A start-up wants to put its first units into travellers' hands: a small wheeled robot that carries a cabin suitcase and follows its owner through airports and hotels. Its users are people who can walk but shouldn't pull or lift much. They won't wear a tag or install an app. They must be able to set the case aboard and take it off with bare hands, without buckles.

The suitcase is part of the product. Off the robot it must serve as an ordinary cabin case, wheeled upright or carried by a handle at its full load.

The robot works indoors, on smooth floors and access ramps, among people. It must stop before a staircase. It must also stop when someone presses a stop control or when the supply fails. It is charged without removing the battery.

Twenty sets a year are wanted. Changes are likely after each trial, so money tied up in tooling is money lost.

| Need | Target or limit |
|---|---|
| Load, suitcase included | 5 kg |
| Speed, on the level and up a 1:12 ramp | 1.3 m/s |
| Running time | 2.5 h |
| Stopping distance from full speed | 0.5 m at most |
| Width of the robot | 450 mm at most |
| Length with the case aboard | 600 mm at most |
| Height to which the case must be lifted | 150 mm at most |
| Mass of robot and empty case | 7 kg at most |
| Suitcase over wheels and folded handles (airline limit) | 550 × 400 × 230 mm |
| Height of the hand grip when the case is wheeled | 900 mm at least |
| Parts and outside work per set | €1,000 at most |

## Design

**What the load and the ramp ask for**

I allow about 3.5 kg for the robot and 2.5 kg for the empty case. With the full 5 kg aboard, 8.5 kg rolls. A 1:12 ramp then needs 8.5 × 9.81 × 0.083 = 6.9 N, plus about 1.7 N of rolling drag. Stopping matters as much as driving: at 3 m/s², 1.3 m/s takes 1.3² / 6 = 0.28 m, and 20 ms of delay adds 0.03 m.

**Lay the case down**

The case could stand upright on the robot, ready to wheel away. Its middle would then be 292 mm above its own wheels, which stand at most 75 mm to the front of it and 85 mm to the back. Even over the back ones it would topple at 9.81 × 85 / 292 = 2.9 m/s², less than the braking I need. Laid on its back, its middle is 224 mm above the floor and 115 mm behind the drive axle. Even with all the mass counted there, the robot tips forward only at 9.81 × 115 / 224 = 5.0 m/s², or 4.2 m/s² when braking down the ramp.

Straps would hold the case but break the no-buckles rule. Instead, the two blocks of its trolley handle drop into a window in the upper deck, with 1 mm of play all round. The blocks stand straight for 8 mm, more than the deck's 6 mm, and then taper to find their way in. The case's flat back is 211 mm wide, so it rolls out sideways only at about 9.81 × 105 / 100 = 10 m/s².

**Two driven wheels and a castor**

Four driven wheels would need two more motors and would scrub in every turn. Two drive wheels and one castor steer by speed difference alone. A stock 50 mm castor is 66 mm high, which sets the underside of the lower deck.

Three wheels limit the speed in turns. A turn of 0.5 m radius at full speed takes 1.3² / 0.5 = 3.4 m/s², and with all the mass counted at the case's middle the robot tips sideways at 9.81 × 98 / 224 = 4.3 m/s². Across a 1:12 ramp that falls to 3.5 m/s², so the controller slows every turn tighter than 1 m, to stay at 1.3² / 1 = 1.7 m/s².

The bay above leaves 32 mm for boards, plugs and wires under the trolley blocks, which hang 14 mm through the upper deck: 46 mm. The battery is 37 mm high and would foul the blocks by 5 mm, so it lies beside the trolley frame. With two 6 mm decks the case rests 124 mm above the floor.

**A chassis without tooling**

A moulded tub would look tidier, but its mould can't be paid for by twenty units that may change. Both decks are 6 mm clear acrylic, laser-cut, with routed pockets and counterbores and drilled small holes. Four turned acrylic posts with square caps join them. The posts stand 24 mm ahead of the axle and 5 mm behind the castor's pivot, so, seen from the side, the case's weight passes almost straight down to the wheels. Captive wave washers keep screws tight in acrylic, which thread locker would craze.

Floor sensor brackets, switch box, tail panel and rims are printed from nylon powder. The ranger brackets are laser-cut acrylic, bent hot.

**Wheel torque and the motor's shaft**

The ramp asks each 65 mm wheel for 8.6 × 0.0325 / 2 = 0.14 N m. A bought 25 mm gearmotor, 30:1, gives 0.3 N m rated and 0.6 N m at the current limit. On the ramp it draws about 1.1 A. A three-cell pack, at 11.1 V, would leave (11.1 − 1.1 × 1.4) / 0.24 = 40 rad/s, or 1.3 m/s, with nothing to spare, so the pack has four cells. The controller caps the bridges' duty, so that the 12 V motors see 12 V at most.

Each motor hangs in an acrylic saddle under a spacer, held by two cable ties. Two dowels set the wheel's toe. A 3 mm face plate takes the torque: 0.6 N m on two saddle screws 14 mm apart is 43 N each.

The wheel hangs on the gearbox shaft without an outer bearing. About 25 N acting 14 mm outside the boss gives 350 / 6.3 = 56 MPa in the 4 mm shaft. A belt and separate axle would relieve it, at the cost of more parts and width. Whether they are needed isn't shown: braking, fatigue at the clip and the gearbox's bearings have to be worked out. A turned brass hex hub drives the rim, and a moulded rubber tyre is glued to it.

**Seeing the owner and the stairs**

A radio tag would be simpler to follow, but users won't wear one. A webcam at the front edge feeds a single-board computer, which commands a microcontroller. Two ultrasonic rangers watch for obstacles.

Four infrared sensors at the corners look 20° down and 20° outward. From 87 mm up, the front ones meet the floor 343 mm ahead of the axle and 40 mm outside the tyres. Braking uses 310 mm of that.

**Stopping without the computer**

A red button at the tail, within a foot's reach, breaks the coils of two relays. Each relay parts its motor from the bridge and shorts it through 3.9 ohm. The same happens when the supply fails. Holding brakes would cost money and mass, so there are none yet.

**A case that also works alone**

Injection-moulded shells need the dearest tools of all. I vacuum-form two ABS shells, 1.9 mm thick with 3° of draft, and join them with a bought zip and a webbing hinge. Corner housings, forks, wheels, feet and carry handle are printed nylon. Turned steel stems carry the four spinners. The rear ones stand 68 mm from the case's middle. In front that would make the case 238 mm deep with the spinners turned outward, 8 mm too much, so there they stand at 58 mm, in housings of their own. The shell comes lower over them, so the stems have thin lock nuts and short studs.

To reach 900 mm, a one-stage trolley handle needs 397 mm of travel and about 85 mm of engagement: 482 mm of tube in a case 437 mm high. The bought two-stage one extends 2 × 250 mm and puts the grip at 1,003 mm.

**Wires and supply**

One 14.8 V, 5.2 Ah pack feeds a single drive board through a rocker switch, and is charged in place through a socket at the tail. Motor pairs pass through grommets in the lower deck. The computer's plug differs in type from the charger's, and the rocker's has one way more than the motors'. Like leads, such as those of the two motors, share a plug, and so do the charger's and the stop button's, so the stop button's needs another type, and the others' places must be checked. Wires that cross under the trolley frame stay below it.

**Assembly and service**

1. Bond and dowel the motor blocks, bolt them under the lower deck, then fit gearmotors, ties, hubs and wheels.
2. Fit the castor, sensors and boards, then switch and battery, and wire them.
3. Add posts, caps and upper deck, tightening gently because acrylic cracks.
4. On the case, tighten each spinner's stem before pressing on its twin wheels, which shut the stem's head in.

Four screws lift the upper deck and open the whole bay.

**Check against the brief**

- Load, 5 kg: met by calculation for drive and tipping. The upper deck's side strips, 95 × 6 mm, see 25 × 269 / 4 / 570 = 2.9 MPa. The lower deck isn't shown to hold: its bending between castor and rear posts has to be worked out, creep and holes included. The case leaves only about 2.5 kg for contents.
- Speed, 1.3 m/s: met by calculation on the level, not shown on the ramp, and to be tested. Nearly empty, at 12 V, the pack gives 1.5 m/s on the level and (12 − 1.1 × 1.4) / 0.24 × 0.0325 = 1.4 m/s on the ramp. Full speed there takes 40 × 0.24 + 1.1 × 1.4 = 11.1 V, which leaves 0.9 V for losses in bridges and wires, still to be worked out. Freshly charged, at 16.8 V, the pack could drive the robot at (16.8 − 0.6 × 1.4) / 0.24 × 0.0325 = 2.2 m/s on the level, if the controller failed to hold it back, so the drive board needs a speed cut-out of its own.
- Running time, 2.5 h: to be tested. 14.8 × 5.2 = 77 Wh over about 21 W gives 3.7 h. The brakes' current comes on top: the pack leaves the pair 77 / 2.5 − 21 = 9.8 W, where the 58 Wh of three cells would leave only about 2 W.
- Stopping, 0.5 m: 0.31 m calculated. With the relays dropped, about 0.3 m is estimated on the level; down a ramp the robot may creep on, a miss until it has brakes. Both distances are to be tested, as speed is worked out from voltage and current, without encoders. The relays brake hardest at first, and that peak has to be checked against tipping.
- Stairs: missed until speed is measured, and then to be tested. The sensors switch at 400 mm, so a drop under about 50 mm goes unseen. The 33 mm left after braking vanish at 6% more speed, so the gearmotors need encoders, and the controller, which has one input free, needs more. Which controller, and how it fits the bay and the drive board, has to be worked out.
- Width: met, 400 mm.
- Length with case: met, 542 mm.
- Lifting height: met. The case rests at 124 mm, but its back must first rise to 144 mm, so that the 20 mm trolley blocks clear the deck.
- Mass: met as drawn, on an estimate of 6 kg. Brakes, encoders and catch must share the 1 kg left, which is to be checked by weighing.
- Cabin limit: met as drawn. Height and width are about 523 and 367 mm. Depth is 220 mm with the front spinners turned inward and 228 mm with them outward. That leaves 2 mm, so it is to be measured on a packed case.
- Grip height: met, 1,003 mm.
- Case on its own: not shown. Handle, shell and spinners have to be worked out for the jolts of 5 kg carried and wheeled.
- Following without tag or app: not shown. Finding the owner in a crowd, and stopping for people, have to be tested.
- Cost: not costed; all parts, the missing ones included, have to be priced. Sheet parts, printed nylon, formed shells and stock running gear serve it. The tyre's mould and the forms for shells and lining are the main tooling that remains.

These weak spots stay open:

- A 10 mm sill would need a tyre friction of 23.5 / 22.5 = 1.04 from rest, so the loaded robot won't climb it. The start-up must say whether its routes have such sills, which need larger wheels.
- With the supply off or the red button pressed it may creep down a ramp, so the stop that the brief asks for is missed there. Each drive needs a spring-applied brake, released by power that the button also cuts. Its current has to be worked out, and so has its torque, which must hold the ramp without tipping the robot while the relays brake too.
- A collision at full speed could unseat the case. The upper deck needs a self-closing catch that a bare hand can open. Its holding force has to be worked out, and proved by crash tests.

**Not yet safe to follow a traveller**

The model that follows has no brakes, encoders, larger controller, speed cut-out or catch yet, and its stop button still shares the charger's type of plug. All six changes hold up its release.

design.py (build123d, millimetres) builds the pieces and their assembly, and ends with product, the parts list, where each made piece names the folder of its shop programs. Its other words: bodies: what moves as one, the first standing still; joins: how the copies of a body hold; joints: a tree, each at 0 in the pose drawn; stops: copies that meet at the end of a range; rolls: how it runs on the floor; cables: drawn only; order: each copy with the way it comes from, and how far; show: about six seconds of the product at work; along: threaded on before the wire is fixed; carries: the load of its use; yearly: how many are made in a year; spec: the ratings, loads, sizes and flows of such a product; drives: what moves each axis; tools: tool points with their payload. Part 1 of 3:

FILE: design.py
"""Follow-me suitcase: a two-deck carrier that follows its owner by camera, and the cabin case that rides on it.

The carrier drives toward -y; the origin is on the floor under the middle of the drive axle.
The case waits on its own spinners behind the left rear corner, and travels lying on its back, its trolley frame keyed into the upper deck.
"""

import math
from functools import cache

from build123d import *


# ---- Decks and posts
DECK_W, DECK_L, DECK_T, DECK_R = 340, 450, 6, 2
NOSE_Y = -135
DECK_Y = NOSE_Y + DECK_L / 2
UNDER_Z, BAY_H = 66, 46
BAY_Z = UNDER_Z + DECK_T
ROOF_Z = BAY_Z + BAY_H
TOP_Z = ROOF_Z + DECK_T
POST_D, CAP_W, CAP_T = 10, 15, 10
CAP_SEAT, CAP_PLAY = 2, 0.2  # the cap is piloted on its post
POST_L = BAY_H - CAP_T + CAP_SEAT
POST_THREAD, POST_DRILL = 12.5, 14.5
POSTS = [(x, y) for y in (-24, 245) for x in (-126, 126)]
HEAD_SEAT_D, HEAD_SEAT = 10, 3.5  # sinks an M4 button head and its washers flush
CLEAR = {1.6: 1.8, 2.5: 2.7, 3: 3.4, 4: 4.5}
PITCH = {1.6: 0.35, 2.5: 0.45, 3: 0.5, 4: 0.7, 6: 1, 16: 1}
WASHER_T, WAVE_T = {3: 0.5, 4: 0.8, 6: 1.6}, 0.5  # wave washers keep the screws in acrylic tight, which thread locker would craze
WASHER_D = {3: 7, 4: 9}
PRINT_PLAY, RUN, TIGHT, LEAD_IN = 0.3, 0.04, 0.02, 0.3

# ---- Drive wheels
WHEEL_D, WHEEL_W, TRACK = 65, 25, 375
AXLE_Z = WHEEL_D / 2
RIM_SEAT_D, RIM_LIP_D, RIM_LIP_W, RIM_BORE = 52, 54, 1.5, 48
SPOKE_PAIRS, SPOKE_W, SPOKE_T, SPOKE_SPREAD = 5, 2.2, 4, 13
CROWN_DROP, SHOULDER_R, TREAD_DEEP, TREAD_W, SIPE_FROM, SIPES = 2.2, 3, 0.6, 0.8, 1.5, 30  # the sipes run straight across, to leave the mould
HUB_AF, HUB_L, HUB_STUD_L, HUB_THREAD_L = 12, 15.5, 9.5, 7.5  # 12 mm hex and M4 stud of model wheels
HUB_NOSE_D, HUB_NOSE_L, HUB_NECK_D, HUB_NECK_L, HUB_SET_Z = 8, 3, 11, 9.5, 5.6
RIM_BOSS_D, RIM_SOCKET_L, RIM_WEB, RIM_NUT_D = 18, 5.5, 3, 12

# ---- Motor blocks
FACE_X = 171
BLOCK_L, BLOCK_W, BLOCK_T = 50, 36, 12
SADDLE_Z = UNDER_Z - 2 * BLOCK_T
TIE_W, TIE_T, TIE_Y, TIE_HOLE = 4.8, 1.2, 13.1, 5.5
TIES_X = (-8, -35)
BLOCK_BOLTS = [(-21.5, -11), (-21.5, 11), (-44, 0)]
BLOCK_DOWELS, DOWEL_D, DOWEL_HOLE_D, DOWEL_IN = [(-14, 0), (-45, 11)], 3, 3.05, 4  # set the wheel's toe
FACE_W, FACE_T, FACE_SCREW_Y, FACE_SCREW_Z = 28, 3, 7, 8
FACE_THREAD, FACE_DRILL = 8, 10
LEAD_HOLE, LEAD_HOLE_D = (118, 30), 14  # passes the motor's plug
GROMMET_D, GROMMET_BORE, GROMMET_LIP = 16, 6, 1.5

# ---- Gearmotor, 25GA pattern: 25 body, 7 boss, 4 shaft with a flat, two M3 holes 17 apart; z = 0 is its face
GEARBOX_D, GEARBOX_L, MOTOR_D, MOTOR_L = 25, 19.5, 24.4, 30.5
MOUNT_R, MOUNT_DEEP, BOSS_D, BOSS_L, COVER_T = 8.5, 5.5, 7, 2.5, 4
SHAFT_D, SHAFT_L, SHAFT_CHAMFER, FLAT_L, FLAT_DEEP, CLIP_D, CLIP_T = 4, 12, 0.6, 8, 0.5, 6.4, 0.6
TAG_PITCH, TAG_L = 18, 4
HUB_Z = BOSS_L + CLIP_T + 0.3
HUB_BORE_L = SHAFT_L - HUB_Z  # the hub seats on the shaft's end
WHEEL_Z = TRACK / 2 - FACE_X
RIM_WEB_Z = HUB_Z + HUB_L - WHEEL_Z

# ---- Caster, a stock 50 mm plate castor with two ball races
CASTER_Y, CASTER_YAW, CASTER_TRAIL = 240, 38, 18
CASTER_D, CASTER_W, CASTER_HUB_D, CASTER_EDGE_R = 50, 21, 16, 4
STEEL_T, BEND_R, FORK_GAP, FORK_L, FORK_SKIRT, FORK_EYE_R = 2, 2, 28, 42, 17, 7
CASTER_HUB_W = FORK_GAP - 0.6
CASTER_PLATE, CASTER_BOLT_PITCH, CASTER_AXLE_D = (60, 48), (46, 34), 5
RACE_D, RACE_H, LOWER_RACE_D, KINGPIN_D = 40, 9, 22, 8
CASTER_PLATE_Z = UNDER_Z - STEEL_T
FORK_TOP_Z = CASTER_PLATE_Z - RACE_H

# ---- Sensors
RANGER_X, RANGER_Y, RANGER_Z = 97, -118, 93
CAN_D, CAN_L, CAN_PITCH, RANGER_BOARD = 16, 12, 26, (45, 20, 1.6)  # HC-SR04
RANGER_SCREW_D, RANGER_SCREW_X, RANGER_SCREW_Z, RANGER_GAP = 1.6, 20.5, -8.2, 3.5
BRACKET_W, BRACKET_T, BRACKET_FOOT, BRACKET_EYE, BRACKET_NOTCH = 52, 3, 21, 17, 6
EYE_Z, LOBE_R = RANGER_Z - BAY_Z, (BRACKET_W - CAN_PITCH) / 2
BRACKET_BOLT_X, BRACKET_BOLT_Y = 7, 13
CAMERA_Y, CAMERA_Z, CAMERA_W, CAMERA_H, CAMERA_L = -119, 95.5, 43, 36, 17
BEZEL_W, BEZEL_H, BEZEL_R, BEZEL_RIM, BEZEL_L = 39, 21, 7, 1.8, 4
LAMP_AT, LAMP_D = (-10, 13.5), 5
CAMERA_FOOT, CAMERA_FOOT_Y, CAMERA_SEAT = (22, 46, 8), 28, 1  # wide, long, corner; it stands in a shallow pocket
CLIFF_INSET, CLIFF_BODY, CLIFF_Z = (12, 17), (9.6, 15, 8.7), 15
CLIFF_DIP, CLIFF_SPLAY = 20, 20  # each looks down and outward, the front ones at the floor 340 ahead of the axle and 50 outside the wheel's track
CLIFF_W, CLIFF_FOOT, CLIFF_PEG_Y, CLIFF_BOLT_Y, CLIFF_TAB, CLIFF_SCREW_Y, CLIFF_PILOT = 12.5, (24, 2.5), 9.5, 18, 1.5, -10.5, (1.7, 6)

# ---- Electronics bay
SPACER_H, SPACER_AF, SPACER_STUD, SPACER_THREAD, BOARD_T = 5, 5, 6, 4.2, 1.6
BOARD_Z = BAY_Z + SPACER_H
DRIVE_BOARD, DRIVE_BOARD_AT, DRIVE_BOARD_PITCH, BOARD_HOLE_D = (124, 92), (6, 42), (114, 82), 3.2
SOCKETS = {"battery": (-43, -39), "switch": (46, -35), "charger": (55, -17), "computer": (55, 10), "stop": (-28, 39), "controller": (8, 39),
           "left motor": (-28, -11), "right motor": (20, -11), "left ranger": (-36, 26), "right ranger": (36, 26),
           "cliff 1": (-52, 26), "cliff 2": (52, 26), "cliff 3": (-44, 39), "cliff 4": (44, 39)}
SOCKET_H = {"battery": 10, "switch": 9, "left motor": 9, "right motor": 9, "controller": 8}  # where the wires leave the taller sockets
CONTROLLER, CONTROLLER_AT = (69, 53), (35, 125)  # Arduino Uno
CONTROLLER_HOLES = [(20.5, 24), (19.2, -24.3), (-31.6, 18.9), (-31.6, -9)]
HEADER_Y, HEADER_H, PIN_PITCH = 24, 8.5, 2.54
HEADER_RUNS = [(-24.1, -HEADER_Y, "D2 D3 D4 D5 D6 D7"), (-7.4, -HEADER_Y, "D8 D9 D10 D11 D12 D13 GND1"),
               (-26.7, HEADER_Y, "A4 A3 A2 A1 A0"), (-8.9, HEADER_Y, "GND2 GND3")]  # Arduino Uno R3: where each run of pins begins
LINKS = [("GND", "GND2"), ("VSENSE", "A4"), ("CLIFF3", "D2"), ("CLIFF1", "D3"), ("TRIG_L", "D4"), ("ECHO_L", "D5"), ("L_AMPS", "A3"), ("L_PH", "D6"), ("L_EN", "D9"), ("RUN", "D7"),
         ("GND", "GND3"), ("R_AMPS", "A2"), ("R_PH", "D8"), ("R_EN", "D10"), ("BUZZ", "D13"), ("GND", "GND1"), ("TRIG_R", "D11"), ("ECHO_R", "D12"), ("CLIFF4", "A1"),
         ("CLIFF2", "A0")]  # the drive board's controller socket from pin 1 on: its signal, and the controller's pin that takes it
COMPUTER, COMPUTER_AT = (85, 56), (20, 188)  # Raspberry Pi, M2.5 holes on 58 x 49
COMPUTER_HOLES = [(x, y) for x in (-39, 19) for y in (-24.5, 24.5)]
USB_Y, LAN_Y, POWER_X, USB_B_Y = (1, 19), -17.8, -31.9, -11.6
USB_A, USB_B, USB_MICRO, PLUG_L = (12, 4.6, 9), (8.4, 7.8, 9), (6.9, 1.9, 4), 22  # mouths of the USB sockets: wide, high, deep
BATTERY, BATTERY_AT, BATTERY_STRAPS = (43, 137, 37), (-100, 125), (-45, 45)  # beside the trolley frame, which hangs lower than the battery's top
STRAP_W, STRAP_T, STRAP_SLOT = 16, 1.5, (6, 18)
SWITCH_BOX, SWITCH_BOX_AT, SWITCH_WALL = (22, 26, 24), (133, -66), 1.8
SWITCH_LUG_Y, SWITCH_LUG_T, SWITCH_HOLE_D = 18, 2.5, 3
ROCKER_HOLE = (19.4, 13.2)  # KCD1 rocker switch
PANEL, PANEL_AT, PANEL_WALL, PANEL_LUG_Y = (30, 64, 38), (11, 298), 3, 38  # at the tail: stop button and charging socket
BUTTON_D, BUTTON_L, BUTTON_Y, JACK_D, JACK_L, JACK_Y, TAGS_L = 16, 22, 11, 8, 13, -18, 6

# ---- Suitcase
CASE_AT, CASE_YAW = (-311, 416), 46
CASE_W, CASE_H, CASE_FLOOR, SHELL_DEEP, ZIP_GAP = 320, 437, 73, 96, 8
CORNER_R, EDGE_R, DRAFT = 62, 52, 3
SHELL_WALL = 1.9
BADGE_SEAT, BADGE_Z, BADGE_DEEP = (62, 28), 429, 1.5
ZIP_W, ZIP_PROUD, SLIDER_Z = 28, 4, 436
HINGE, LID_OPEN = (22, 290, 1), 158.4  # webbing across the zip, between the side feet
LINING_T, LINING_INSET, LINING_SKIRT = 0.5, 9, 10
FOOT_L, FOOT_W, FOOT_H, FOOT_PITCH, FOOT_DEEP, FOOT_SHIFT, FOOT_SCREW_X = 54, 26, 15, 228, 40, 5, 15
SHELL_HOLE_D, SCREW_PILOT_D, SCREW_PILOT_L, BACKED_PILOT_L, SEAT_RELIEF = 3.8, 2.8, 8.4, 9.8, 0.4
STRIP, STRIP_PITCH = (186, 30, 2), (152, 19)  # backs the shell under the handle and each trolley block
PAPER, PAPER_Z, PAPER_T = (210, 297), 257, 0.3
SPINNER_X, SPINNER_Y, SPINNER_TRAIL, SPINNER_D, SPINNER_W, SPINNER_GAP = 112, 68, 17, 60, 11, 17
STEM_IN = 10  # the front stems stand this much further in, to keep the cabin depth with their spinners turned outward
SPINNER_YAWS = (70, 40, -90, -105)
TRIM_D, TRIM_T, TRIM_RIB, TRIM_SPOKES = 50, 2, 2.2, 5
HOUSING_Z, HOUSING_R, HOUSING_SCREW_X, HOUSING_SCREW_DEEP, HOUSING_TURN, HOUSING_ROLL = 63, 19, 68, 24, 20, 30  # screws on the flat, round the corner and round the edge
HOUSING, NUT_SEAT, NUT_POCKET_D, STEM_WASHER_D = (72, 67, 40), 5.4, 20, 18
BACKING_T, BACKING_SEAT, BACKING_SEAT_D = 3.5, 3, 7.5
SPINNER_BOSS_Z, SPINNER_AXLE_D, SPINNER_AXLE_L, KNURL_L = 40, 6, 33, 7
STEM_AF, STEM_HEAD, STEM_D, STUD_D, STUD_L, STUD_PLAIN = 13, 3.5, 10, 6, 13.8, 5
STEM_JOURNAL = HOUSING_Z - SPINNER_BOSS_Z + PRINT_PLAY
HANDLE_L, HANDLE_T, HANDLE_LEG, HANDLE_REACH, HANDLE_DEEP = 128, 14, 12, 28, 26  # folds flat; raised, it leaves 104 x 35 for the fingers
TRUNNION_D, TRUNNION_L, LUG, LUG_GAP = 8, 9, (26, 28), 0.4
TROLLEY_X, TROLLEY_Y, TROLLEY_OFF, TROLLEY_BLOCK, TROLLEY_LAND, TROLLEY_LEAD = 60, 145, 10, (176, 36), 8, 25  # the blocks stand straight, then taper
TUBE_DS, TUBE_WALL, TUBE_TOP, TUBE_LS, TROLLEY_TRAVEL = (18, 15.2, 12.4), 1.3, 190, (345, 340, 335), 250  # two stages, 85 and more engaged, grip at 1 m
GRIP, GRIP_BUTTON, BRACE_T = (142, 18, 18), (24, 3, 7), 4
GRIP_TOP = TUBE_TOP + BRACE_T + GRIP[1]
TAG, TAG_AT = (96, 52, 6), (-58, 40)
SEAT_Y, CRADLE_PLAY, CRADLE_ROOM = 115, 1, 6  # the trolley's blocks key into the upper deck; tubes and grip pass through with room

BOTTOM, TOP = (Align.CENTER, Align.CENTER, Align.MIN), (Align.CENTER, Align.CENTER, Align.MAX)


# ======== Places

def polar(r, angle):
    return (r * math.cos(math.radians(angle)), r * math.sin(math.radians(angle)))


def spot(place, x=0, y=0, z=0):
    return list((place * Pos(x, y, z)).position)


def way(place, x, y, z):
    return list((place * Pos(x, y, z)).position - place.position)


def corners(pitch):
    return [(x * pitch[0] / 2, y * pitch[1] / 2) for y in (-1, 1) for x in (-1, 1)]


def plan(places, points):
    return [tuple(spot(place, *point)[:2]) for place in places for point in points]


def wall(angle, along, deep, turn=0, roll=0):
    """A place on a shell's drafted side wall: z points out of the wall, y toward the broad face. turn goes on round the corner, roll round the edge."""
    half = (CASE_H if angle % 180 else CASE_W) / 2
    flat = Rot(0, 0, angle) * Pos(half - CORNER_R, along, 0) * Rot(0, 0, turn) * Pos(CORNER_R - deep * math.tan(math.radians(DRAFT)), 0, deep) * Rot(0, -DRAFT, 0) * Plane.YZ.location
    return flat * Pos(0, 0, -EDGE_R) * Rot(-roll, 0, 0) * Pos(0, 0, EDGE_R)


FLIP = Rot(180, 0, 0)
SIDES = [Rot(0, 0, 180), Rot(0, 0, 0)]
BLOCKS = [side * Pos(FACE_X, 0, 0) for side in SIDES]
DRIVES = [block * Pos(0, 0, AXLE_Z) * Plane.YZ.location for block in BLOCKS]
MOUNT_HOLES = [(-MOUNT_R, 0), (MOUNT_R, 0)]
FACE_HOLES = [(x, SADDLE_Z + FACE_SCREW_Z - AXLE_Z) for x in (-FACE_SCREW_Y, FACE_SCREW_Y)]
CASTER = Pos(0, CASTER_Y, 0)
FORK = CASTER * Rot(0, 0, CASTER_YAW)
CASTER_AXLE = FORK * Pos(0, CASTER_TRAIL, CASTER_D / 2) * Rot(0, 90, 0)
BRACKETS = [Pos(x, RANGER_Y, BAY_Z) for x in (-RANGER_X, RANGER_X)]
RANGERS = [place * Pos(0, BRACKET_T + RANGER_GAP, EYE_Z) * Plane.XZ.location for place in BRACKETS]
BRACKET_BOLTS = [(x, BRACKET_BOLT_Y) for x in (-BRACKET_BOLT_X, BRACKET_BOLT_X)]
RANGER_SCREWS = [(x, RANGER_SCREW_Z) for x in (-RANGER_SCREW_X, RANGER_SCREW_X)]
CAMERA = Pos(0, CAMERA_Y, CAMERA_Z) * Plane.XZ.location
CLIFFS = [Pos(x, DECK_Y + y, BAY_Z) * Rot(0, 0, math.copysign(CLIFF_SPLAY if y < 0 else 180 - CLIFF_SPLAY, x)) for x, y in corners((DECK_W - 2 * CLIFF_INSET[0], DECK_L - 2 * CLIFF_INSET[1]))]
CLIFF_SEAT = Pos(0, 0, CLIFF_Z) * Rot(CLIFF_DIP, 0, 0) * Plane.XZ.location
BOARD_PLACE, CONTROLLER_PLACE, COMPUTER_PLACE = (Pos(*at, BOARD_Z) for at in (DRIVE_BOARD_AT, CONTROLLER_AT, COMPUTER_AT))
BATTERY_PLACE, SWITCH_PLACE, PANEL_PLACE = Pos(*BATTERY_AT, BAY_Z), Pos(*SWITCH_BOX_AT, BAY_Z), Pos(*PANEL_AT, BAY_Z) * Rot(0, 0, 90)
USB_MOUTHS = [COMPUTER_PLACE * Pos(COMPUTER[0] / 2 + 2, y, BOARD_T + 15.5 / 2) for y in USB_Y]
POWER_MOUTH = COMPUTER_PLACE * Pos(POWER_X, -COMPUTER[1] / 2 - 0.8, BOARD_T + 3 / 2) * Rot(0, 0, -90)
CONTROLLER_MOUTH = CONTROLLER_PLACE * Pos(CONTROLLER[0] / 2 + 6, USB_B_Y, BOARD_T + 11 / 2)
ROCKER = SWITCH_PLACE * Pos(SWITCH_BOX[0] / 2, 0, SWITCH_BOX[2] / 2) * Plane.YZ.location
BUTTON, JACK = (PANEL_PLACE * Pos(PANEL[0] / 2, y, PANEL[2] / 2) * Plane.YZ.location for y in (BUTTON_Y, JACK_Y))
CASE = Pos(*CASE_AT, 0) * Rot(0, 0, CASE_YAW)
SHELL_Z = CASE_FLOOR + CASE_H / 2
SHELLS = [CASE * Rot(0, 0, turn) * Pos(0, -ZIP_GAP / 2, SHELL_Z) * Plane.XZ.location for turn in (0, 180)]
FOOT_SEATS = [[wall(angle, along, FOOT_DEEP) for along in (-FOOT_PITCH / 2, FOOT_PITCH / 2)] for angle in (180, 0)]
HANDLE_SEAT = wall(90, 0, HANDLE_DEEP)
HANDLE = SHELLS[1] * HANDLE_SEAT * Pos(0, 0, HANDLE_T / 2)
LUG_X = HANDLE_L / 2 + LUG_GAP
HINGE_SEAT = CASE * Pos(-CASE_W / 2 - ZIP_PROUD, 0, SHELL_Z) * Rot(0, 0, 180) * Plane.YZ.location
EDGE_DEEP = SHELL_DEEP - EDGE_R * (1 - math.sin(math.radians(DRAFT)))
HOUSING_SEATS = [[wall(270, side * HOUSING_SCREW_X, HOUSING_SCREW_DEEP), wall(270, side * (CASE_W / 2 - CORNER_R), HOUSING_SCREW_DEEP, turn=side * HOUSING_TURN),
                  wall(270, side * HOUSING_SCREW_X, EDGE_DEEP, roll=HOUSING_ROLL)] for side in (-1, 1)]
HOUSING_TO_SHELL = Pos(-SPINNER_X, SPINNER_Y - ZIP_GAP / 2, SHELL_Z - HOUSING_Z) * Plane.XZ.location
STRIP_SEATS = [HANDLE_SEAT, *(Pos(0, y, SHELL_DEEP) for y in (-TROLLEY_Y, TROLLEY_Y))]
FOOT_SCREWS = [[seat * Pos(x, 0, 0) for seat in seats for x in (-FOOT_SCREW_X, FOOT_SCREW_X)] for seats in FOOT_SEATS]
CORNER_SCREWS = HOUSING_SEATS[0] + HOUSING_SEATS[1]
STRIP_SCREWS = [seat * Pos(x, y, 0) for seat in STRIP_SEATS for x, y in corners(STRIP_PITCH)]
SHELL_SCREWS = [FOOT_SCREWS[0] + CORNER_SCREWS, FOOT_SCREWS[1] + CORNER_SCREWS + STRIP_SCREWS]
TROLLEY = SHELLS[1] * Pos(0, 0, SHELL_DEEP)
TUBE_MOUTHS = [Pos(x, TUBE_TOP, TROLLEY_OFF) * Rot(90, 0, 0) for x in (-TROLLEY_X, TROLLEY_X)]
RIDING = Pos(0, SEAT_Y, TOP_Z + SHELL_DEEP + ZIP_GAP / 2) * Rot(0, 0, 180) * Rot(-90, 0, 0) * Pos(0, 0, -SHELL_Z)  # the case on its back, handle first
SPINNER_AT = corners((2 * SPINNER_X, 2 * SPINNER_Y))
SPINNERS = [CASE * Pos(x, y + STEM_IN * (y < 0), 0) * Rot(0, 0, yaw) for (x, y), yaw in zip(SPINNER_AT, SPINNER_YAWS)]
SPINNER_AXLES = [place * Pos(0, SPINNER_TRAIL, SPINNER_D / 2) * Rot(0, 90, 0) for place in SPINNERS]
TWINS = [axle * turn * Pos(0, 0, SPINNER_GAP / 2) for axle in SPINNER_AXLES for turn in (Rot(0, 0, 0), FLIP)]

# Holes of the lower deck that are drilled after cutting, by screw size
CASTER_BOLTS = plan([CASTER], corners(CASTER_BOLT_PITCH))
SWITCH_SCREWS = plan([SWITCH_PLACE], [(0, -SWITCH_LUG_Y), (0, SWITCH_LUG_Y)])
BLOCK_SCREWS, CLIFF_SCREWS, CLIFF_PEGS = plan(BLOCKS, BLOCK_BOLTS), plan(CLIFFS, [(0, CLIFF_BOLT_Y)]), plan(CLIFFS, [(0, CLIFF_PEG_Y)])
BRACKET_SCREWS, PANEL_SCREWS = plan(BRACKETS, BRACKET_BOLTS), plan([PANEL_PLACE], [(0, -PANEL_LUG_Y), (0, PANEL_LUG_Y)])
DECK_DOWELS = plan(BLOCKS, BLOCK_DOWELS)
BOARD_SCREWS = plan([BOARD_PLACE], corners(DRIVE_BOARD_PITCH)) + plan([CONTROLLER_PLACE], CONTROLLER_HOLES) + plan([COMPUTER_PLACE], COMPUTER_HOLES)
DECK_CLEARANCE = {4: POSTS + CASTER_BOLTS, 3: BLOCK_SCREWS + BRACKET_SCREWS + CLIFF_SCREWS + CLIFF_PEGS + PANEL_SCREWS}
DECK_TAPPED = {2.5: BOARD_SCREWS + SWITCH_SCREWS}
LEAD_HOLES = [(side * LEAD_HOLE[0], LEAD_HOLE[1]) for side in (-1, 1)]
TIE_HOLES = [(x, y) for x in TIES_X for y in (-TIE_Y, TIE_Y)]
CAMERA_POCKET_AT = (0, CAMERA_Y + CAMERA_FOOT_Y)
CAMERA_POCKET = (CAMERA_FOOT[0] + 2 * PRINT_PLAY, CAMERA_FOOT[1] + 2 * PRINT_PLAY, CAMERA_FOOT[2])


# ======== Shared features

def turned(outline):
    """A body of revolution about z from (radius, z) corners."""
    with BuildPart() as body:
        with BuildSketch(Plane.XZ):
            Polygon(*outline, align=None)
        revolve(axis=Axis.Z)
    return body.part


def blind_thread(d, thread, depth):
    """The room of a tapped hole that runs down from z = 0 and ends in the drill's point."""
    core = (d - PITCH[d]) / 2
    return turned([(0, 0), (0, -depth - 0.6 * core), (core, -depth), (core, -thread), (d / 2, -thread), (d / 2, 0)])


def ring(outer, bore, length):
    with BuildPart() as part:
        Cylinder(outer / 2, length, align=BOTTOM)
        Hole(bore / 2)
    return part.part


# ======== Chassis

@cache
def lower_deck_outline():
    with BuildSketch() as outline:
        with Locations((0, DECK_Y)):
            RectangleRounded(DECK_W, DECK_L, DECK_R)
        with Locations(*LEAD_HOLES):
            Circle(LEAD_HOLE_D / 2, mode=Mode.SUBTRACT)
        with Locations(*plan([BATTERY_PLACE], [(side * (BATTERY[0] + STRAP_SLOT[0]) / 2, y) for side in (-1, 1) for y in BATTERY_STRAPS])):
            RectangleRounded(*STRAP_SLOT, 1, mode=Mode.SUBTRACT)
    return outline.sketch


def make_lower_deck():
    with BuildPart() as part:
        extrude(lower_deck_outline(), DECK_T, dir=(0, 0, 1))
        holes = [(CLEAR[d], points) for d, points in DECK_CLEARANCE.items()] + list(DECK_TAPPED.items()) + [(TIE_HOLE, plan(BLOCKS, TIE_HOLES)), (DOWEL_HOLE_D, DECK_DOWELS)]
        for d, points in holes:
            with Locations(*points):
                Hole(d / 2)
        with BuildSketch(Plane.XY.offset(DECK_T)):
            with Locations(CAMERA_POCKET_AT):
                RectangleRounded(*CAMERA_POCKET)
        extrude(amount=-CAMERA_SEAT, mode=Mode.SUBTRACT)
    return part.part


@cache
def upper_deck_outline():
    """The cradle is a long window for the trolley's tubes and grip, with a cross slot for each of its blocks."""
    reach = GRIP_TOP + GRIP_BUTTON[1] / 2 + CRADLE_ROOM
    with BuildSketch(mode=Mode.PRIVATE) as cradle:
        Rectangle(2 * (TROLLEY_X + CRADLE_ROOM) + TUBE_DS[0], reach + TROLLEY_Y, align=(Align.CENTER, Align.MIN))
        with Locations((0, reach - TROLLEY_Y), (0, reach + TROLLEY_Y)):
            Rectangle(*(size + 2 * CRADLE_PLAY for size in TROLLEY_BLOCK))
        fillet(cradle.vertices(), DECK_T)
    with BuildSketch() as outline:
        with Locations((0, DECK_Y)):
            RectangleRounded(DECK_W, DECK_L, DECK_R)
        with Locations((0, SEAT_Y - reach)):
            add(cradle.sketch, mode=Mode.SUBTRACT)
    return outline.sketch


def make_upper_deck():
    with BuildPart() as part:
        extrude(upper_deck_outline(), DECK_T, dir=(0, 0, 1))
        with Locations(*((x, y, DECK_T) for x, y in POSTS)):
            CounterBoreHole(CLEAR[4] / 2, HEAD_SEAT_D / 2, HEAD_SEAT)
    return part.part


def make_post():
    with BuildPart() as part:
        Cylinder(POST_D / 2, POST_L, align=BOTTOM)
        chamfer(part.edges().filter_by(GeomType.CIRCLE), LEAD_IN)
        with Locations(Pos(0, 0, POST_L), FLIP):
            add(blind_thread(4, POST_THREAD, POST_DRILL), mode=Mode.SUBTRACT)
    return part.part


def make_post_cap():
    with BuildPart() as part:
        with BuildSketch():
            RectangleRounded(CAP_W, CAP_W, 1)
        extrude(amount=CAP_T)
        with Locations(FLIP):
            CounterBoreHole(CLEAR[4] / 2, (POST_D + CAP_PLAY) / 2, CAP_SEAT)
    return part.part


@cache
def block_outline():
    with BuildSketch() as outline:
        with Locations((-BLOCK_L / 2, 0)):
            RectangleRounded(BLOCK_L, BLOCK_W, 1)
    return outline.sketch


def make_motor_spacer():
    with BuildPart() as part:
        extrude(block_outline(), BLOCK_T, dir=(0, 0, 1))
        with Locations(*TIE_HOLES):
            Hole(TIE_HOLE / 2)
        with Locations(*BLOCK_BOLTS):
            Hole(CLEAR[3] / 2)
        with Locations(*BLOCK_DOWELS):
            Hole(DOWEL_HOLE_D / 2)
    return part.part


def make_motor_saddle():
    with BuildPart() as part:
        extrude(block_outline(), BLOCK_T, dir=(0, 0, 1))
        with Locations((-BLOCK_L / 2, 0, AXLE_Z - SADDLE_Z)):
            Cylinder(GEARBOX_D / 2, BLOCK_L, rotation=(0, 90, 0), mode=Mode.SUBTRACT)
        with Locations(*TIE_HOLES):
            Hole(TIE_HOLE / 2)
        with Locations(*BLOCK_BOLTS):
            Hole(3 / 2)
        with Locations(*BLOCK_DOWELS):
            Hole(DOWEL_HOLE_D / 2)
        with Locations(*(Pos(0, y, FACE_SCREW_Z) * Rot(0, 90, 0) for y in (-FACE_SCREW_Y, FACE_SCREW_Y))):
            add(blind_thread(3, FACE_THREAD, FACE_DRILL), mode=Mode.SUBTRACT)
    return part.part


def make_face_plate():
    """Takes the gearmotor's torque into the saddle."""
    rise = SADDLE_Z + BLOCK_T + 2 - AXLE_Z
    with BuildPart() as part:
        with BuildSketch() as outline:
            Circle(FACE_W / 2)
            Rectangle(FACE_W, rise, align=(Align.CENTER, Align.MIN))
            fillet(outline.vertices().group_by(Axis.Y)[-1], 3)
        extrude(amount=FACE_T)
        Hole((BOSS_D + 0.3) / 2)
        with Locations(*MOUNT_HOLES, *FACE_HOLES):
            Hole(CLEAR[3] / 2)
    return part.part


@cache
def bracket_lobes():
    """The face above its bend, about the middle of the two cans."""
    with BuildSketch() as face:
        Rectangle(BRACKET_W, EYE_Z - 2 * BRACKET_T, align=(Align.CENTER, Align.MAX))
        Rectangle(CAN_PITCH, 2 * BRACKET_NOTCH)
        with GridLocations(CAN_PITCH, 0, 2, 1):
            Circle(LOBE_R)
            Circle(BRACKET_EYE / 2, mode=Mode.SUBTRACT)
    return face.sketch


def make_ranger_bracket():
    """Bent hot; the face stands on y = 0, the foot points back."""
    with BuildPart() as part:
        with BuildSketch(Plane.YZ) as section:
            Polygon((0, 0), (BRACKET_FOOT, 0), (BRACKET_FOOT, BRACKET_T), (BRACKET_T, BRACKET_T), (BRACKET_T, EYE_Z), (0, EYE_Z), align=None)
            fillet(section.vertices().sort_by_distance((0, 0, 0))[0], 2 * BRACKET_T)
            fillet(section.vertices().sort_by_distance((BRACKET_T, BRACKET_T, 0))[0], BRACKET_T)
        extrude(amount=BRACKET_W / 2, both=True)
        split(bisect_by=Plane.XY.offset(2 * BRACKET_T), keep=Keep.BOTTOM)
        with BuildSketch(Plane.XZ):
            with Locations((0, EYE_Z)):
                add(bracket_lobes())
        extrude(amount=-BRACKET_T)
        fillet(part.edges().filter_by(Axis.Z).group_by(Axis.Y)[-1], 2)
        with Locations(*BRACKET_BOLTS):
            Hole(CLEAR[3] / 2)
        with Locations(Pos(0, 0, EYE_Z) * Plane.XZ.location):
            with Locations(*RANGER_SCREWS):
                Hole(RANGER_SCREW_D / 2)
    return part.part


def make_sensor_bracket():
    """Holds a floor sensor nose down in a shallow channel; a peg and a screw clock it on the deck."""
    long, thick = CLIFF_FOOT
    on_seat = lambda up, out: tuple(spot(CLIFF_SEAT, 0, up, out)[1:])
    toe, top = CLIFF_Z * math.tan(math.radians(CLIFF_DIP)), CLIFF_BODY[1] / 2
    with BuildPart() as part:
        with BuildSketch(Plane.YZ):
            Polygon((toe - CLIFF_TAB, 0), (long, 0), (long, thick), (long / 2, thick), (long / 2, CLIFF_Z / 1.5), on_seat(top, -3), on_seat(top, CLIFF_TAB), align=None)
        extrude(amount=CLIFF_W / 2, both=True)
        with Locations(CLIFF_SEAT):
            Box(CLIFF_BODY[0] + PRINT_PLAY, 2 * CLIFF_BODY[1], CLIFF_BODY[2], align=BOTTOM, mode=Mode.SUBTRACT)
            with Locations((0, CLIFF_SCREW_Y)):
                Cylinder(CLIFF_PILOT[0] / 2, CLIFF_PILOT[1], align=TOP, mode=Mode.SUBTRACT)
        with Locations((0, CLIFF_PEG_Y)):
            Cylinder((CLEAR[3] - PRINT_PLAY) / 2, DECK_T / 2, align=TOP)
        chamfer(part.edges().sort_by(Axis.Z)[0], LEAD_IN)
        with Locations((0, CLIFF_BOLT_Y)):
            Hole(CLEAR[3] / 2)
    return part.part


def hood(size, thick, lug_y, lug_hole):
    """A box on two lugs, open at the back; its +x wall is the panel."""
    long, wide, high = size
    with BuildPart() as part:
        with BuildSketch():
            RectangleRounded(long, wide, 1.5)
        extrude(amount=high)
        with BuildSketch():
            SlotCenterToCenter(2 * lug_y, 10, rotation=90)
        extrude(amount=SWITCH_LUG_T)
        with Locations((-thick, 0, high / 2)):
            Box(long, wide - 2 * thick, high - 2 * thick, mode=Mode.SUBTRACT)
        with GridLocations(0, 2 * lug_y, 1, 2):
            Hole(lug_hole / 2)
    return part.part


def make_switch_box():
    with BuildPart() as part:
        add(hood(SWITCH_BOX, SWITCH_WALL, SWITCH_LUG_Y, SWITCH_HOLE_D))
        with Locations((SWITCH_BOX[0] / 2, 0, SWITCH_BOX[2] / 2)):
            Box(3 * SWITCH_WALL, *ROCKER_HOLE, mode=Mode.SUBTRACT)
    return part.part


def make_tail_panel():
    with BuildPart() as part:
        add(hood(PANEL, PANEL_WALL, PANEL_LUG_Y, CLEAR[3]))
        for y, d in ((BUTTON_Y, BUTTON_D), (JACK_Y, JACK_D)):
            with Locations(Pos(PANEL[0] / 2, y, PANEL[2] / 2) * Plane.YZ.location):
                Hole((d + PRINT_PLAY) / 2)
    return part.part


def make_drive_board():
    with BuildPart() as part:
        with BuildSketch():
            Rectangle(*DRIVE_BOARD)
        extrude(amount=BOARD_T)
        with Locations(*corners(DRIVE_BOARD_PITCH)):
            Hole(BOARD_HOLE_D / 2)
    return part.part


# ======== Drive wheel

def make_hex_hub():
    with BuildPart() as part:
        Cylinder(HUB_NOSE_D / 2, HUB_NOSE_L, align=BOTTOM)
        chamfer(part.edges().sort_by(Axis.Z)[0], LEAD_IN)
        with Locations((0, 0, HUB_NOSE_L)):
            Cylinder(HUB_NECK_D / 2, HUB_NECK_L - HUB_NOSE_L, align=BOTTOM)
        with BuildSketch(Plane.XY.offset(HUB_NECK_L)):
            RegularPolygon(HUB_AF / 2, 6, major_radius=False)
        extrude(amount=HUB_L - HUB_NECK_L)
        add(turned([(0, 0), (HUB_AF / 2 + HUB_L, 0), (HUB_AF / 2, HUB_L), (0, HUB_L)]), mode=Mode.INTERSECT)
        with Locations((0, 0, HUB_L)):
            Cylinder(4 / 2, HUB_STUD_L, align=BOTTOM)
        chamfer(part.edges().sort_by(Axis.Z)[-1], 0.5)
        drill = (SHAFT_D - 0.1) / 2
        add(turned([(0, 0), (SHAFT_D / 2, 0), (SHAFT_D / 2, HUB_BORE_L - 0.5), (drill, HUB_BORE_L - 0.5), (drill, HUB_BORE_L), (0, HUB_BORE_L)]), mode=Mode.SUBTRACT)
        with Locations(Pos(0, 0, HUB_SET_Z) * Rot(0, 90, 0)):
            Cylinder(3 / 2, HUB_NECK_D, align=BOTTOM, mode=Mode.SUBTRACT)
    return part.part


def make_rim():
    """z = 0 is the middle of the tread; the spokes are on the outer side."""
    half, seat, lip, bore = WHEEL_W / 2, RIM_SEAT_D / 2, RIM_LIP_D / 2, RIM_BORE / 2
    face = half - 1.5
    with BuildPart() as part:
        add(turned([(bore, -half), (lip, -half), (lip, RIM_LIP_W - half), (seat, RIM_LIP_W - half), (seat, half - RIM_LIP_W), (lip, half - RIM_LIP_W), (lip, half), (bore, half), (bore - 1, face), (bore - 1, face - SPOKE_T), (bore, face - SPOKE_T - 1)]))
        with BuildSketch(Plane.XY.offset(face)):
            with PolarLocations(RIM_BOSS_D / 4, SPOKE_PAIRS):
                for side in (-1, 1):
                    with Locations(Rot(0, 0, side * SPOKE_SPREAD) * Pos(0, side * SPOKE_W / 2)):
                        Rectangle(bore - RIM_BOSS_D / 4, SPOKE_W, align=(Align.MIN, Align.CENTER))
        extrude(amount=-SPOKE_T)
        with BuildSketch(Plane.XY.offset(face)):
            Circle(RIM_BOSS_D / 2)
        extrude(amount=RIM_WEB_Z - RIM_SOCKET_L - face)
        with BuildSketch(Plane.XY.offset(RIM_WEB_Z)):
            RegularPolygon((HUB_AF + PRINT_PLAY) / 2, 6, major_radius=False)
        extrude(amount=-RIM_SOCKET_L, mode=Mode.SUBTRACT)
        chamfer(part.faces().filter_by(Plane.XY).sort_by_distance((0, 0, RIM_WEB_Z - RIM_SOCKET_L - 3))[0].inner_wires()[0].edges(), 0.4)
        with Locations((0, 0, face)):
            CounterBoreHole(CLEAR[4] / 2, RIM_NUT_D / 2, face - RIM_WEB_Z - RIM_WEB)
    return part.part


def make_tyre():
    half, r, seat, lip = WHEEL_W / 2, WHEEL_D / 2, RIM_SEAT_D / 2, RIM_LIP_D / 2
    with BuildPart() as part:
        with BuildSketch(Plane.XZ) as section:
            with BuildLine():
                Polyline((r - CROWN_DROP, half), (lip, half), (lip, half - RIM_LIP_W), (seat, half - RIM_LIP_W), (seat, RIM_LIP_W - half), (lip, RIM_LIP_W - half), (lip, -half), (r - CROWN_DROP, -half))
                ThreePointArc((r - CROWN_DROP, -half), (r, 0), (r - CROWN_DROP, half))
            make_face()
            fillet(section.vertices().group_by(Axis.X)[-1], SHOULDER_R)
        revolve(axis=Axis.Z)
        with BuildPart(mode=Mode.PRIVATE) as sipe:
            with BuildSketch(Plane.XZ):
                Polygon((r - TREAD_DEEP, SIPE_FROM), (r + 1, SIPE_FROM), (r + 1, half + 1), (r - TREAD_DEEP - CROWN_DROP, half + 1), align=None)
            extrude(amount=TREAD_W / 2, both=True)
        with Locations(Rot(0, 0, 0), FLIP * Rot(0, 0, 180 / SIPES)):
            with PolarLocations(0, SIPES):
                add(sipe.part, mode=Mode.SUBTRACT)
    return part.part


# ======== Suitcase

@cache
def shell_form(inset=0, squarer=0):
    """The solid of a half shell, rim on z = 0; inset gives its inside, squarer the seat of a fitting that clears the curves."""
    with BuildPart() as form:
        with BuildSketch():
            RectangleRounded(CASE_W - 2 * inset, CASE_H - 2 * inset, CORNER_R - inset - squarer)
        extrude(amount=SHELL_DEEP - inset, taper=DRAFT)
        fillet(form.edges().group_by(Axis.Z)[-1], EDGE_R - inset - squarer)
    return form.part


def lid_form(inset=0):
    """The front half has a shallow seat for the maker's badge."""
    with BuildPart() as form:
        add(shell_form(inset))
        with BuildSketch(Plane.XY.offset(SHELL_DEEP - inset)):
            with Locations((0, BADGE_Z - SHELL_Z)):
                SlotOverall(*(size + inset / 2 for size in BADGE_SEAT))
        extrude(amount=-BADGE_DEEP, taper=60, mode=Mode.SUBTRACT)
    return form.part


def shell(form, screws):
    with BuildPart() as part:
        add(form())
        add(form(SHELL_WALL), mode=Mode.SUBTRACT)
        with Locations(*screws):
            Cylinder(SHELL_HOLE_D / 2, 4 * SHELL_WALL, mode=Mode.SUBTRACT)
    return part.part


def make_front_shell():
    return shell(lid_form, SHELL_SCREWS[0])


def make_back_shell():
    return shell(shell_form, SHELL_SCREWS[1])


def lining_form(inset=0):
    """Stands clear of backings and screw heads, and flares out to the shell's rim."""
    edge = SHELL_WALL + inset
    with BuildPart() as form:
        add(shell_form(LINING_INSET + inset))
        with BuildSketch():
            RectangleRounded(CASE_W - 2 * edge, CASE_H - 2 * edge, CORNER_R - edge)
        extrude(amount=LINING_SKIRT, taper=40)
    return form.part


def make_lining():
    with BuildPart() as part:
        add(lining_form())
        add(lining_form(LINING_T), mode=Mode.SUBTRACT)
    return part.part


def make_hinge_strip():
    with BuildPart() as part:
        Box(*HINGE, align=BOTTOM)
    return part.part


def make_backing_strip():
    with BuildPart() as part:
        with BuildSketch():
            RectangleRounded(*STRIP[:2], 5)
        extrude(amount=STRIP[2])
        with Locations(*corners(STRIP_PITCH)):
            Hole(SHELL_HOLE_D / 2)
    return part.part


def make_side_foot():
    with BuildPart() as part:
        with BuildSketch(Plane.XY.offset(-4)):
            with Locations((0, FOOT_SHIFT)):
                RectangleRounded(FOOT_L + 1, FOOT_W + 1, 10)
        extrude(amount=FOOT_H + 4, taper=6)
        fillet(part.edges().group_by(Axis.Z)[-1], 5)
        add(wall(0, 0, FOOT_DEEP).inverse() * shell_form(squarer=1), mode=Mode.SUBTRACT)
        with GridLocations(2 * FOOT_SCREW_X, 0, 2, 1):
            Cylinder(SCREW_PILOT_D / 2, SCREW_PILOT_L, align=BOTTOM, mode=Mode.SUBTRACT)
    return part.part


def make_carry_handle():
    """A bail on two trunnions along x, drawn folded; its legs lie on the shell, and their square heels stop it upright."""
    half = HANDLE_T / 2
    with BuildPart() as part:
        with BuildSketch() as bail:
            with Locations((0, -half)):
                Rectangle(HANDLE_L, HANDLE_REACH + 3 * half, align=(Align.CENTER, Align.MIN))
                Rectangle(HANDLE_L - 2 * HANDLE_LEG, HANDLE_REACH + half, align=(Align.CENTER, Align.MIN), mode=Mode.SUBTRACT)
            fillet(bail.vertices().group_by(Axis.Y)[-1], 18)
            fillet(bail.vertices().filter_by_position(Axis.Y, HANDLE_REACH - 1, HANDLE_REACH + 1), 6)
        extrude(amount=half, both=True)
        fillet([e for e in part.edges().filter_by(Plane.XY) if e.center().Y > 1 - half], 3.5)
        with BuildSketch(Plane.YZ):
            Polygon((-half, 2), (-half, -half), (2, -half), align=None)
            with Locations((2, 2)):
                Circle(half + 2, mode=Mode.SUBTRACT)
        extrude(amount=HANDLE_L / 2, both=True, mode=Mode.SUBTRACT)
        with BuildSketch(Plane.YZ.offset((HANDLE_L - HANDLE_LEG) / 2)):
            Circle(TRUNNION_D / 2)
        trunnion = extrude(amount=HANDLE_LEG / 2 + TRUNNION_L)
        mirror(trunnion, about=Plane.YZ)
        chamfer(part.edges().group_by(Axis.X)[0] + part.edges().group_by(Axis.X)[-1], 0.5)
    return part.part


def make_handle_lug():
    """x = 0 faces the bail."""
    with BuildPart() as part:
        with BuildSketch():
            RectangleRounded(*LUG, 4, align=(Align.MIN, Align.CENTER))
        extrude(amount=HANDLE_T)
        fillet(part.edges().group_by(Axis.Z)[-1], 1.5)
        with Locations(Pos(0, 0, HANDLE_T / 2) * Plane.YZ.location):
            Cylinder((TRUNNION_D + PRINT_PLAY) / 2, TRUNNION_L, align=BOTTOM, mode=Mode.SUBTRACT)
        with Locations(*((x - LUG_X, y) for x, y in corners(STRIP_PITCH) if x > 0)):
            Cylinder(SCREW_PILOT_D / 2, BACKED_PILOT_L, align=BOTTOM, mode=Mode.SUBTRACT)
    return part.part


@cache
def housing_blank():
    """z = 0 is the housing's underside, on the swivel axis of a rear spinner; a front one stands STEM_IN further in."""
    with BuildPart() as part:
        with BuildSketch():
            with Locations((HOUSING_R, -HOUSING_R)):
                RectangleRounded(*HOUSING[:2], HOUSING_R - 5, align=(Align.MAX, Align.MIN))
        extrude(amount=HOUSING[2])
        fillet(part.edges().group_by(Axis.Z)[0], 4)
    return part.part


def make_right_housing(stem_in=0):
    """Caps a bottom corner; the spinner's stem is piloted in it and clamped between two large washers."""
    with BuildPart() as part:
        add(housing_blank())
        add(HOUSING_TO_SHELL * shell_form(squarer=SEAT_RELIEF), mode=Mode.SUBTRACT)
        with Locations(Pos(0, stem_in, 0) * FLIP):
            CounterBoreHole((STUD_D + PRINT_PLAY) / 2, (STEM_WASHER_D + PRINT_PLAY) / 2, WASHER_T[6])
        with Locations((0, stem_in, NUT_SEAT)):
            Cylinder(NUT_POCKET_D / 2, HOUSING[2], align=BOTTOM, mode=Mode.SUBTRACT)
        with Locations(*(HOUSING_TO_SHELL * seat for seat in HOUSING_SEATS[1])):
            Cylinder(SCREW_PILOT_D / 2, 2 * BACKED_PILOT_L, mode=Mode.SUBTRACT)
    return part.part


def make_left_housing():
    with BuildPart() as part:
        add(mirror(make_right_housing(), about=Plane.YZ, mode=Mode.PRIVATE))
    return part.part


def make_right_front_housing():
    return make_right_housing(STEM_IN)


def make_left_front_housing():
    with BuildPart() as part:
        add(mirror(make_right_front_housing(), about=Plane.YZ, mode=Mode.PRIVATE))
    return part.part


def make_right_backing():
    """Lines the corner opposite the housing, so that the screws clamp the shell between the two."""
    with BuildPart() as part:
        add(housing_blank())
        add(HOUSING_TO_SHELL * shell_form(SHELL_WALL, -SEAT_RELIEF), mode=Mode.INTERSECT)
        add(HOUSING_TO_SHELL * shell_form(SHELL_WALL + BACKING_T), mode=Mode.SUBTRACT)
        with Locations(*(HOUSING_TO_SHELL * seat * Pos(0, 0, -SHELL_WALL - BACKING_SEAT) for seat in HOUSING_SEATS[1])):
            Cylinder(BACKING_SEAT_D / 2, BACKING_T, align=TOP, mode=Mode.SUBTRACT)
            Cylinder(SHELL_HOLE_D / 2, 3 * BACKING_T, mode=Mode.SUBTRACT)
    return part.part


def make_left_backing():
    with BuildPart() as part:
        add(mirror(make_right_backing(), about=Plane.YZ, mode=Mode.PRIVATE))
    return part.part


def make_spinner_fork():
    blade, top, axle = SPINNER_GAP - 1.6, HOUSING_Z - 0.1, (SPINNER_TRAIL, SPINNER_D / 2)
    with BuildPart() as part:
        with BuildSketch(Plane.YZ):
            Polygon((0, top), (0, SPINNER_BOSS_Z), (8, SPINNER_BOSS_Z), (axle[0] - 8, axle[1]), (axle[0] + 8, axle[1]), (axle[0] + 6, top - 14), (9, top), align=None)
        extrude(amount=blade / 2, both=True)
        with Locations((0, 0, top)):
            Cylinder(blade / 2, top - SPINNER_BOSS_Z, align=TOP)
            Cylinder(13, top - SPINNER_D, align=TOP)
        with Locations(Pos(0, *axle) * Rot(0, 90, 0)):
            Cylinder(8.5, SPINNER_GAP - 2 * PRINT_PLAY)
            Hole((SPINNER_AXLE_D + PRINT_PLAY) / 2)
        with Locations((0, 0, top)):
            Hole((STEM_D + PRINT_PLAY) / 2)
    return part.part


def make_spinner_stem():
    """z = 0 is the shoulder that is drawn up tight; the M6 stud is plain where washer and housing pilot it."""
    r, stud = STEM_D / 2, STUD_D / 2
    with BuildPart() as part:
        with BuildSketch(Plane.XY.offset(-STEM_JOURNAL)):
            RegularPolygon(STEM_AF / 2, 6, major_radius=False)
        extrude(amount=-STEM_HEAD)
        add(turned([(0, -STEM_JOURNAL), (r, -STEM_JOURNAL), (r, -LEAD_IN), (r - LEAD_IN, 0), (stud, 0), (stud, STUD_L - 0.7), (stud - 0.7, STUD_L), (0, STUD_L)]))
    return part.part


def make_spinner_axle():
    """Both ends are knurled."""
    with BuildPart() as part:
        Cylinder(SPINNER_AXLE_D / 2, SPINNER_AXLE_L)
        chamfer(part.edges().filter_by(GeomType.CIRCLE), 0.5)
    return part.part


def make_spinner_wheel():
    with BuildPart() as part:
        Cylinder(SPINNER_D / 2, SPINNER_W, align=BOTTOM)
        fillet(part.edges().filter_by(GeomType.CIRCLE), 2.5)
        with Locations((0, 0, SPINNER_W)):
            Cylinder(TRIM_D / 2 + PRINT_PLAY, TRIM_T, align=TOP, mode=Mode.SUBTRACT)
            Cylinder(7, TRIM_T, align=TOP)
        with BuildSketch():
            Circle(TRIM_D / 2 - 2)
            Circle(9, mode=Mode.SUBTRACT)
        extrude(amount=SPINNER_W - TRIM_T - 3, mode=Mode.SUBTRACT)
        Cylinder((SPINNER_AXLE_D - 0.06) / 2, (SPINNER_AXLE_L - SPINNER_GAP) / 2, align=BOTTOM, mode=Mode.SUBTRACT)
    return part.part


def make_wheel_trim():
    """A ring with five hairpin ribs, which pair up as split spokes."""
    with BuildPart() as part:
        with BuildSketch() as face:
            for grow, mode in ((TRIM_RIB, Mode.ADD), (0, Mode.SUBTRACT)):
                with BuildSketch(mode=Mode.PRIVATE) as window:
                    Polygon((9, 0), (TRIM_D / 2 + 5, -13), (TRIM_D / 2 + 5, 13), align=None)
                    fillet(window.vertices().sort_by(Axis.X)[0], 2)
                    if grow:
                        offset(amount=grow)
                with PolarLocations(0, TRIM_SPOKES):
                    add(window.sketch, mode=mode)
            Circle(TRIM_D / 2 - TRIM_RIB, mode=Mode.INTERSECT)
            with BuildSketch(mode=Mode.ADD):
                Circle(TRIM_D / 2)
                Circle(TRIM_D / 2 - TRIM_RIB, mode=Mode.SUBTRACT)
        extrude(amount=TRIM_T)
    return part.part


def make_name_sheet():
    with BuildPart() as part:
        Box(*PAPER, PAPER_T, align=BOTTOM)
    return part.part


# ======== Bought parts

def pan_screw(d, length, head=None):
    across, high = head or {1.6: (3.2, 1.3), 2.5: (5, 2.1), 3: (5.6, 2.4), 4: (8, 3.1)}[d]
    with BuildPart() as part:
        add(turned([(0, -length), (0.38 * d, -length), (d / 2, 0.12 * d - length), (d / 2, 0), (across / 2, 0), (across / 2, 0.45 * high), (0.3 * across, high), (0, high)]))
        with Locations((0, 0, high)):
            for turn in (0, 90):
                Box(0.5 * across, 0.12 * across, high, rotation=(0, 0, turn), mode=Mode.SUBTRACT)
    return part.part


def button_screw(length):
    with BuildPart() as part:
        add(turned([(0, -length), (1.55, -length), (2, 0.5 - length), (2, 0), (3.8, 0), (3.8, 0.3), (3.4, 0.9), (1.6, 2.2), (0, 2.2)]))
        with BuildSketch(Plane.XY.offset(2.2)):
            RegularPolygon(1.25, 6, major_radius=False)
        extrude(amount=-1.4, mode=Mode.SUBTRACT)
    return part.part


def combi(screw, d, plain=True):
    """A screw with its captive wave washer, and a plain one under that; z = 0 is the face that bears on the work."""
    under = WASHER_T[d] * plain
    with BuildPart() as part:
        Cylinder(WASHER_D[d] / 2 - 0.4, under + WAVE_T, align=BOTTOM)
        Cylinder(WASHER_D[d] / 2, under or WAVE_T, align=BOTTOM)
        with Locations((0, 0, under + WAVE_T)):
            add(screw)
    return part.part

def make_board_spacer():
    with BuildPart() as part:
        with BuildSketch():
            RegularPolygon(SPACER_AF / 2, 6, major_radius=False)
        extrude(amount=SPACER_H)
        Cylinder(2.5 / 2, SPACER_STUD, align=TOP)
        with Locations((0, 0, SPACER_H)):
            Hole(2.5 / 2, SPACER_THREAD)
    return part.part


def nut(d, af, high, collar=0):
    with BuildPart() as part:
        with BuildSketch():
            RegularPolygon(af / 2, 6, major_radius=False)
        extrude(amount=high)
        if collar:
            Cylinder(0.47 * af, high + collar, align=BOTTOM)
        Hole(d / 2)
    return part.part


def hex_bolt(d, length, af, high):
    with BuildPart() as part:
        with BuildSketch():
            RegularPolygon(af / 2, 6, major_radius=False)
        extrude(amount=high)
        Cylinder(d / 2, length, align=TOP)
    return part.part


def rod(d, length, align=BOTTOM):
    with BuildPart() as part:
        Cylinder(d / 2, length, align=align)
        chamfer(part.edges().filter_by(GeomType.CIRCLE), 0.1 * min(d, length))
    return part.part


def block(long, wide, high, r=0, mouth=None):
    """A plain body on z = 0; mouth is the width, height and depth of a socket in its +x end."""
    with BuildPart() as part:
        Box(long, wide, high, align=BOTTOM)
        if r:
            fillet(part.edges(), r)
        if mouth:
            with Locations((long / 2, 0, high / 2)):
                Box(2 * mouth[2], mouth[0], mouth[1], mode=Mode.SUBTRACT)
    return part.part


def plug(long, wide, high, mouth):
    """x = 0 is the socket's face; the tongue is gripped by the springs of its mouth."""
    with BuildPart() as part:
        Box(long, wide, high, align=(Align.MIN, Align.CENTER, Align.CENTER))
        fillet(part.edges().filter_by(Axis.X), high / 4)
        Box(mouth[2], mouth[0] + 2 * TIGHT, mouth[1] + 2 * TIGHT, align=(Align.MAX, Align.CENTER, Align.CENTER))
    return part.part


def make_gearmotor():
    """Gearbox, can, crimped end cap and tags; z = 0 is the mounting face."""
    r, end = MOTOR_D / 2, -GEARBOX_L - MOTOR_L
    with BuildPart() as part:
        Cylinder(GEARBOX_D / 2, GEARBOX_L, align=TOP)
        with Locations((0, 0, -GEARBOX_L)):
            Cylinder(r, MOTOR_L, align=TOP)
        fillet(part.edges().sort_by(Axis.Z)[0], 0.8)
        Cylinder(BOSS_D / 2, BOSS_L, align=BOTTOM)
        for z, outer in ((-COVER_T, GEARBOX_D), (-GEARBOX_L - 0.5, MOTOR_D)):
            with Locations((0, 0, z)):
                add(ring(outer + 1, outer - 0.6, 0.5), mode=Mode.SUBTRACT)
        with Locations((0, 0, end)):
            add(ring(MOTOR_D - 2, MOTOR_D - 3, 0.5), mode=Mode.SUBTRACT)
            with PolarLocations(r, 4, 45):
                Box(1.6, 3, 2.5, mode=Mode.SUBTRACT)
            with GridLocations(0, 13, 1, 2):
                Cylinder(1.2, 2, mode=Mode.SUBTRACT)
            Cylinder(3.2, 1.5, align=TOP)
            with GridLocations(TAG_PITCH, 0, 2, 1):
                Cylinder(1.8, 0.8, align=TOP)
                Box(0.5, 2.5, TAG_L, align=TOP)
        with Locations((0, 0, BOSS_L)):
            Hole(SHAFT_D / 2, BOSS_L + 2 * COVER_T)
        with Locations(*MOUNT_HOLES):
            Hole(3 / 2, MOUNT_DEEP)
    return part.part


def make_output_shaft():
    """With the clip that keeps it from being pushed in."""
    with BuildPart() as part:
        with Locations((0, 0, SHAFT_L)):
            Cylinder((SHAFT_D - RUN) / 2, SHAFT_L + 2 * COVER_T - 0.1, align=TOP)
        chamfer(part.edges().sort_by(Axis.Z)[-1], SHAFT_CHAMFER)
        with Locations((0, 0, BOSS_L + 0.1)):
            Cylinder(CLIP_D / 2, CLIP_T, align=BOTTOM)
        with Locations((SHAFT_D - FLAT_DEEP, 0, SHAFT_L)):
            Box(SHAFT_D, SHAFT_D, FLAT_L, align=TOP, mode=Mode.SUBTRACT)
    return part.part


def make_caster_plate():
    """With the upper race, the riveted kingpin and the lower race; z = 0 is its underside."""
    r, under = RACE_D / 2, -RACE_H - STEEL_T - 0.2
    with BuildPart() as part:
        with BuildSketch():
            RectangleRounded(*CASTER_PLATE, 6)
        extrude(amount=STEEL_T)
        add(turned([(0, 0), (r - 3, 0), (r, -3), (r, 0.1 - RACE_H / 2), (KINGPIN_D / 2, 0.1 - RACE_H / 2), (KINGPIN_D / 2, under),
                    (LOWER_RACE_D / 2, under), (LOWER_RACE_D / 2 - 2, under - 2), (0, under - 2)]))
        with Locations(*corners(CASTER_BOLT_PITCH)):
            Hole(CLEAR[4] / 2)
    return part.part


@cache
def fork_leg():
    """One leg below its bend, as (along the trail, height over the floor)."""
    top = FORK_TOP_Z - STEEL_T - BEND_R
    eye, knee, heel = Vector(CASTER_TRAIL, CASTER_D / 2), Vector(-FORK_L / 2, top - FORK_SKIRT), Vector(FORK_L / 2, top)
    tangent = lambda p, side: eye + (p - eye).normalized().rotate(Axis.Z, side * math.degrees(math.acos(FORK_EYE_R / (p - eye).length))) * FORK_EYE_R
    with BuildSketch() as leg:
        with BuildLine():
            Polyline(tangent(knee, 1), knee, (-FORK_L / 2, top), heel, tangent(heel, -1))
            ThreePointArc(tangent(heel, -1), eye + Vector(polar(FORK_EYE_R, -45)), tangent(knee, 1))
        make_face()
        fillet(leg.vertices().sort_by_distance(knee)[0], 12)
    return leg.sketch


def make_caster_fork():
    with BuildPart() as part:
        with BuildSketch(Plane.XZ):
            with Locations((0, FORK_TOP_Z - STEEL_T - BEND_R - 5)):
                RectangleRounded(FORK_GAP + 2 * STEEL_T, 2 * (STEEL_T + BEND_R + 5), STEEL_T + BEND_R)
                RectangleRounded(FORK_GAP, 2 * (BEND_R + 5), BEND_R, mode=Mode.SUBTRACT)
        extrude(amount=FORK_L / 2, both=True)
        split(bisect_by=Plane.XY.offset(FORK_TOP_Z - STEEL_T - BEND_R))
        with BuildSketch(Plane.YZ.offset(FORK_GAP / 2), Plane.YZ.offset(-FORK_GAP / 2 - STEEL_T)):
            add(fork_leg())
        extrude(amount=STEEL_T, dir=(1, 0, 0))
        with Locations((0, 0, FORK_TOP_Z)):
            Cone(FORK_GAP / 2 - BEND_R, RACE_D / 2, RACE_H / 2, align=BOTTOM)
            Hole(KINGPIN_D / 2 + RUN)
        with Locations(Pos(0, CASTER_TRAIL, CASTER_D / 2) * Rot(0, -90, 0)):
            with Locations((0, 0, FORK_GAP / 2 + STEEL_T)):
                add(hex_bolt(CASTER_AXLE_D, 40, 8, 3.5))
            with Locations(FLIP * Pos(0, 0, FORK_GAP / 2 + STEEL_T)):
                add(nut(CASTER_AXLE_D, 8, 4.7, 1.5))
    return part.part
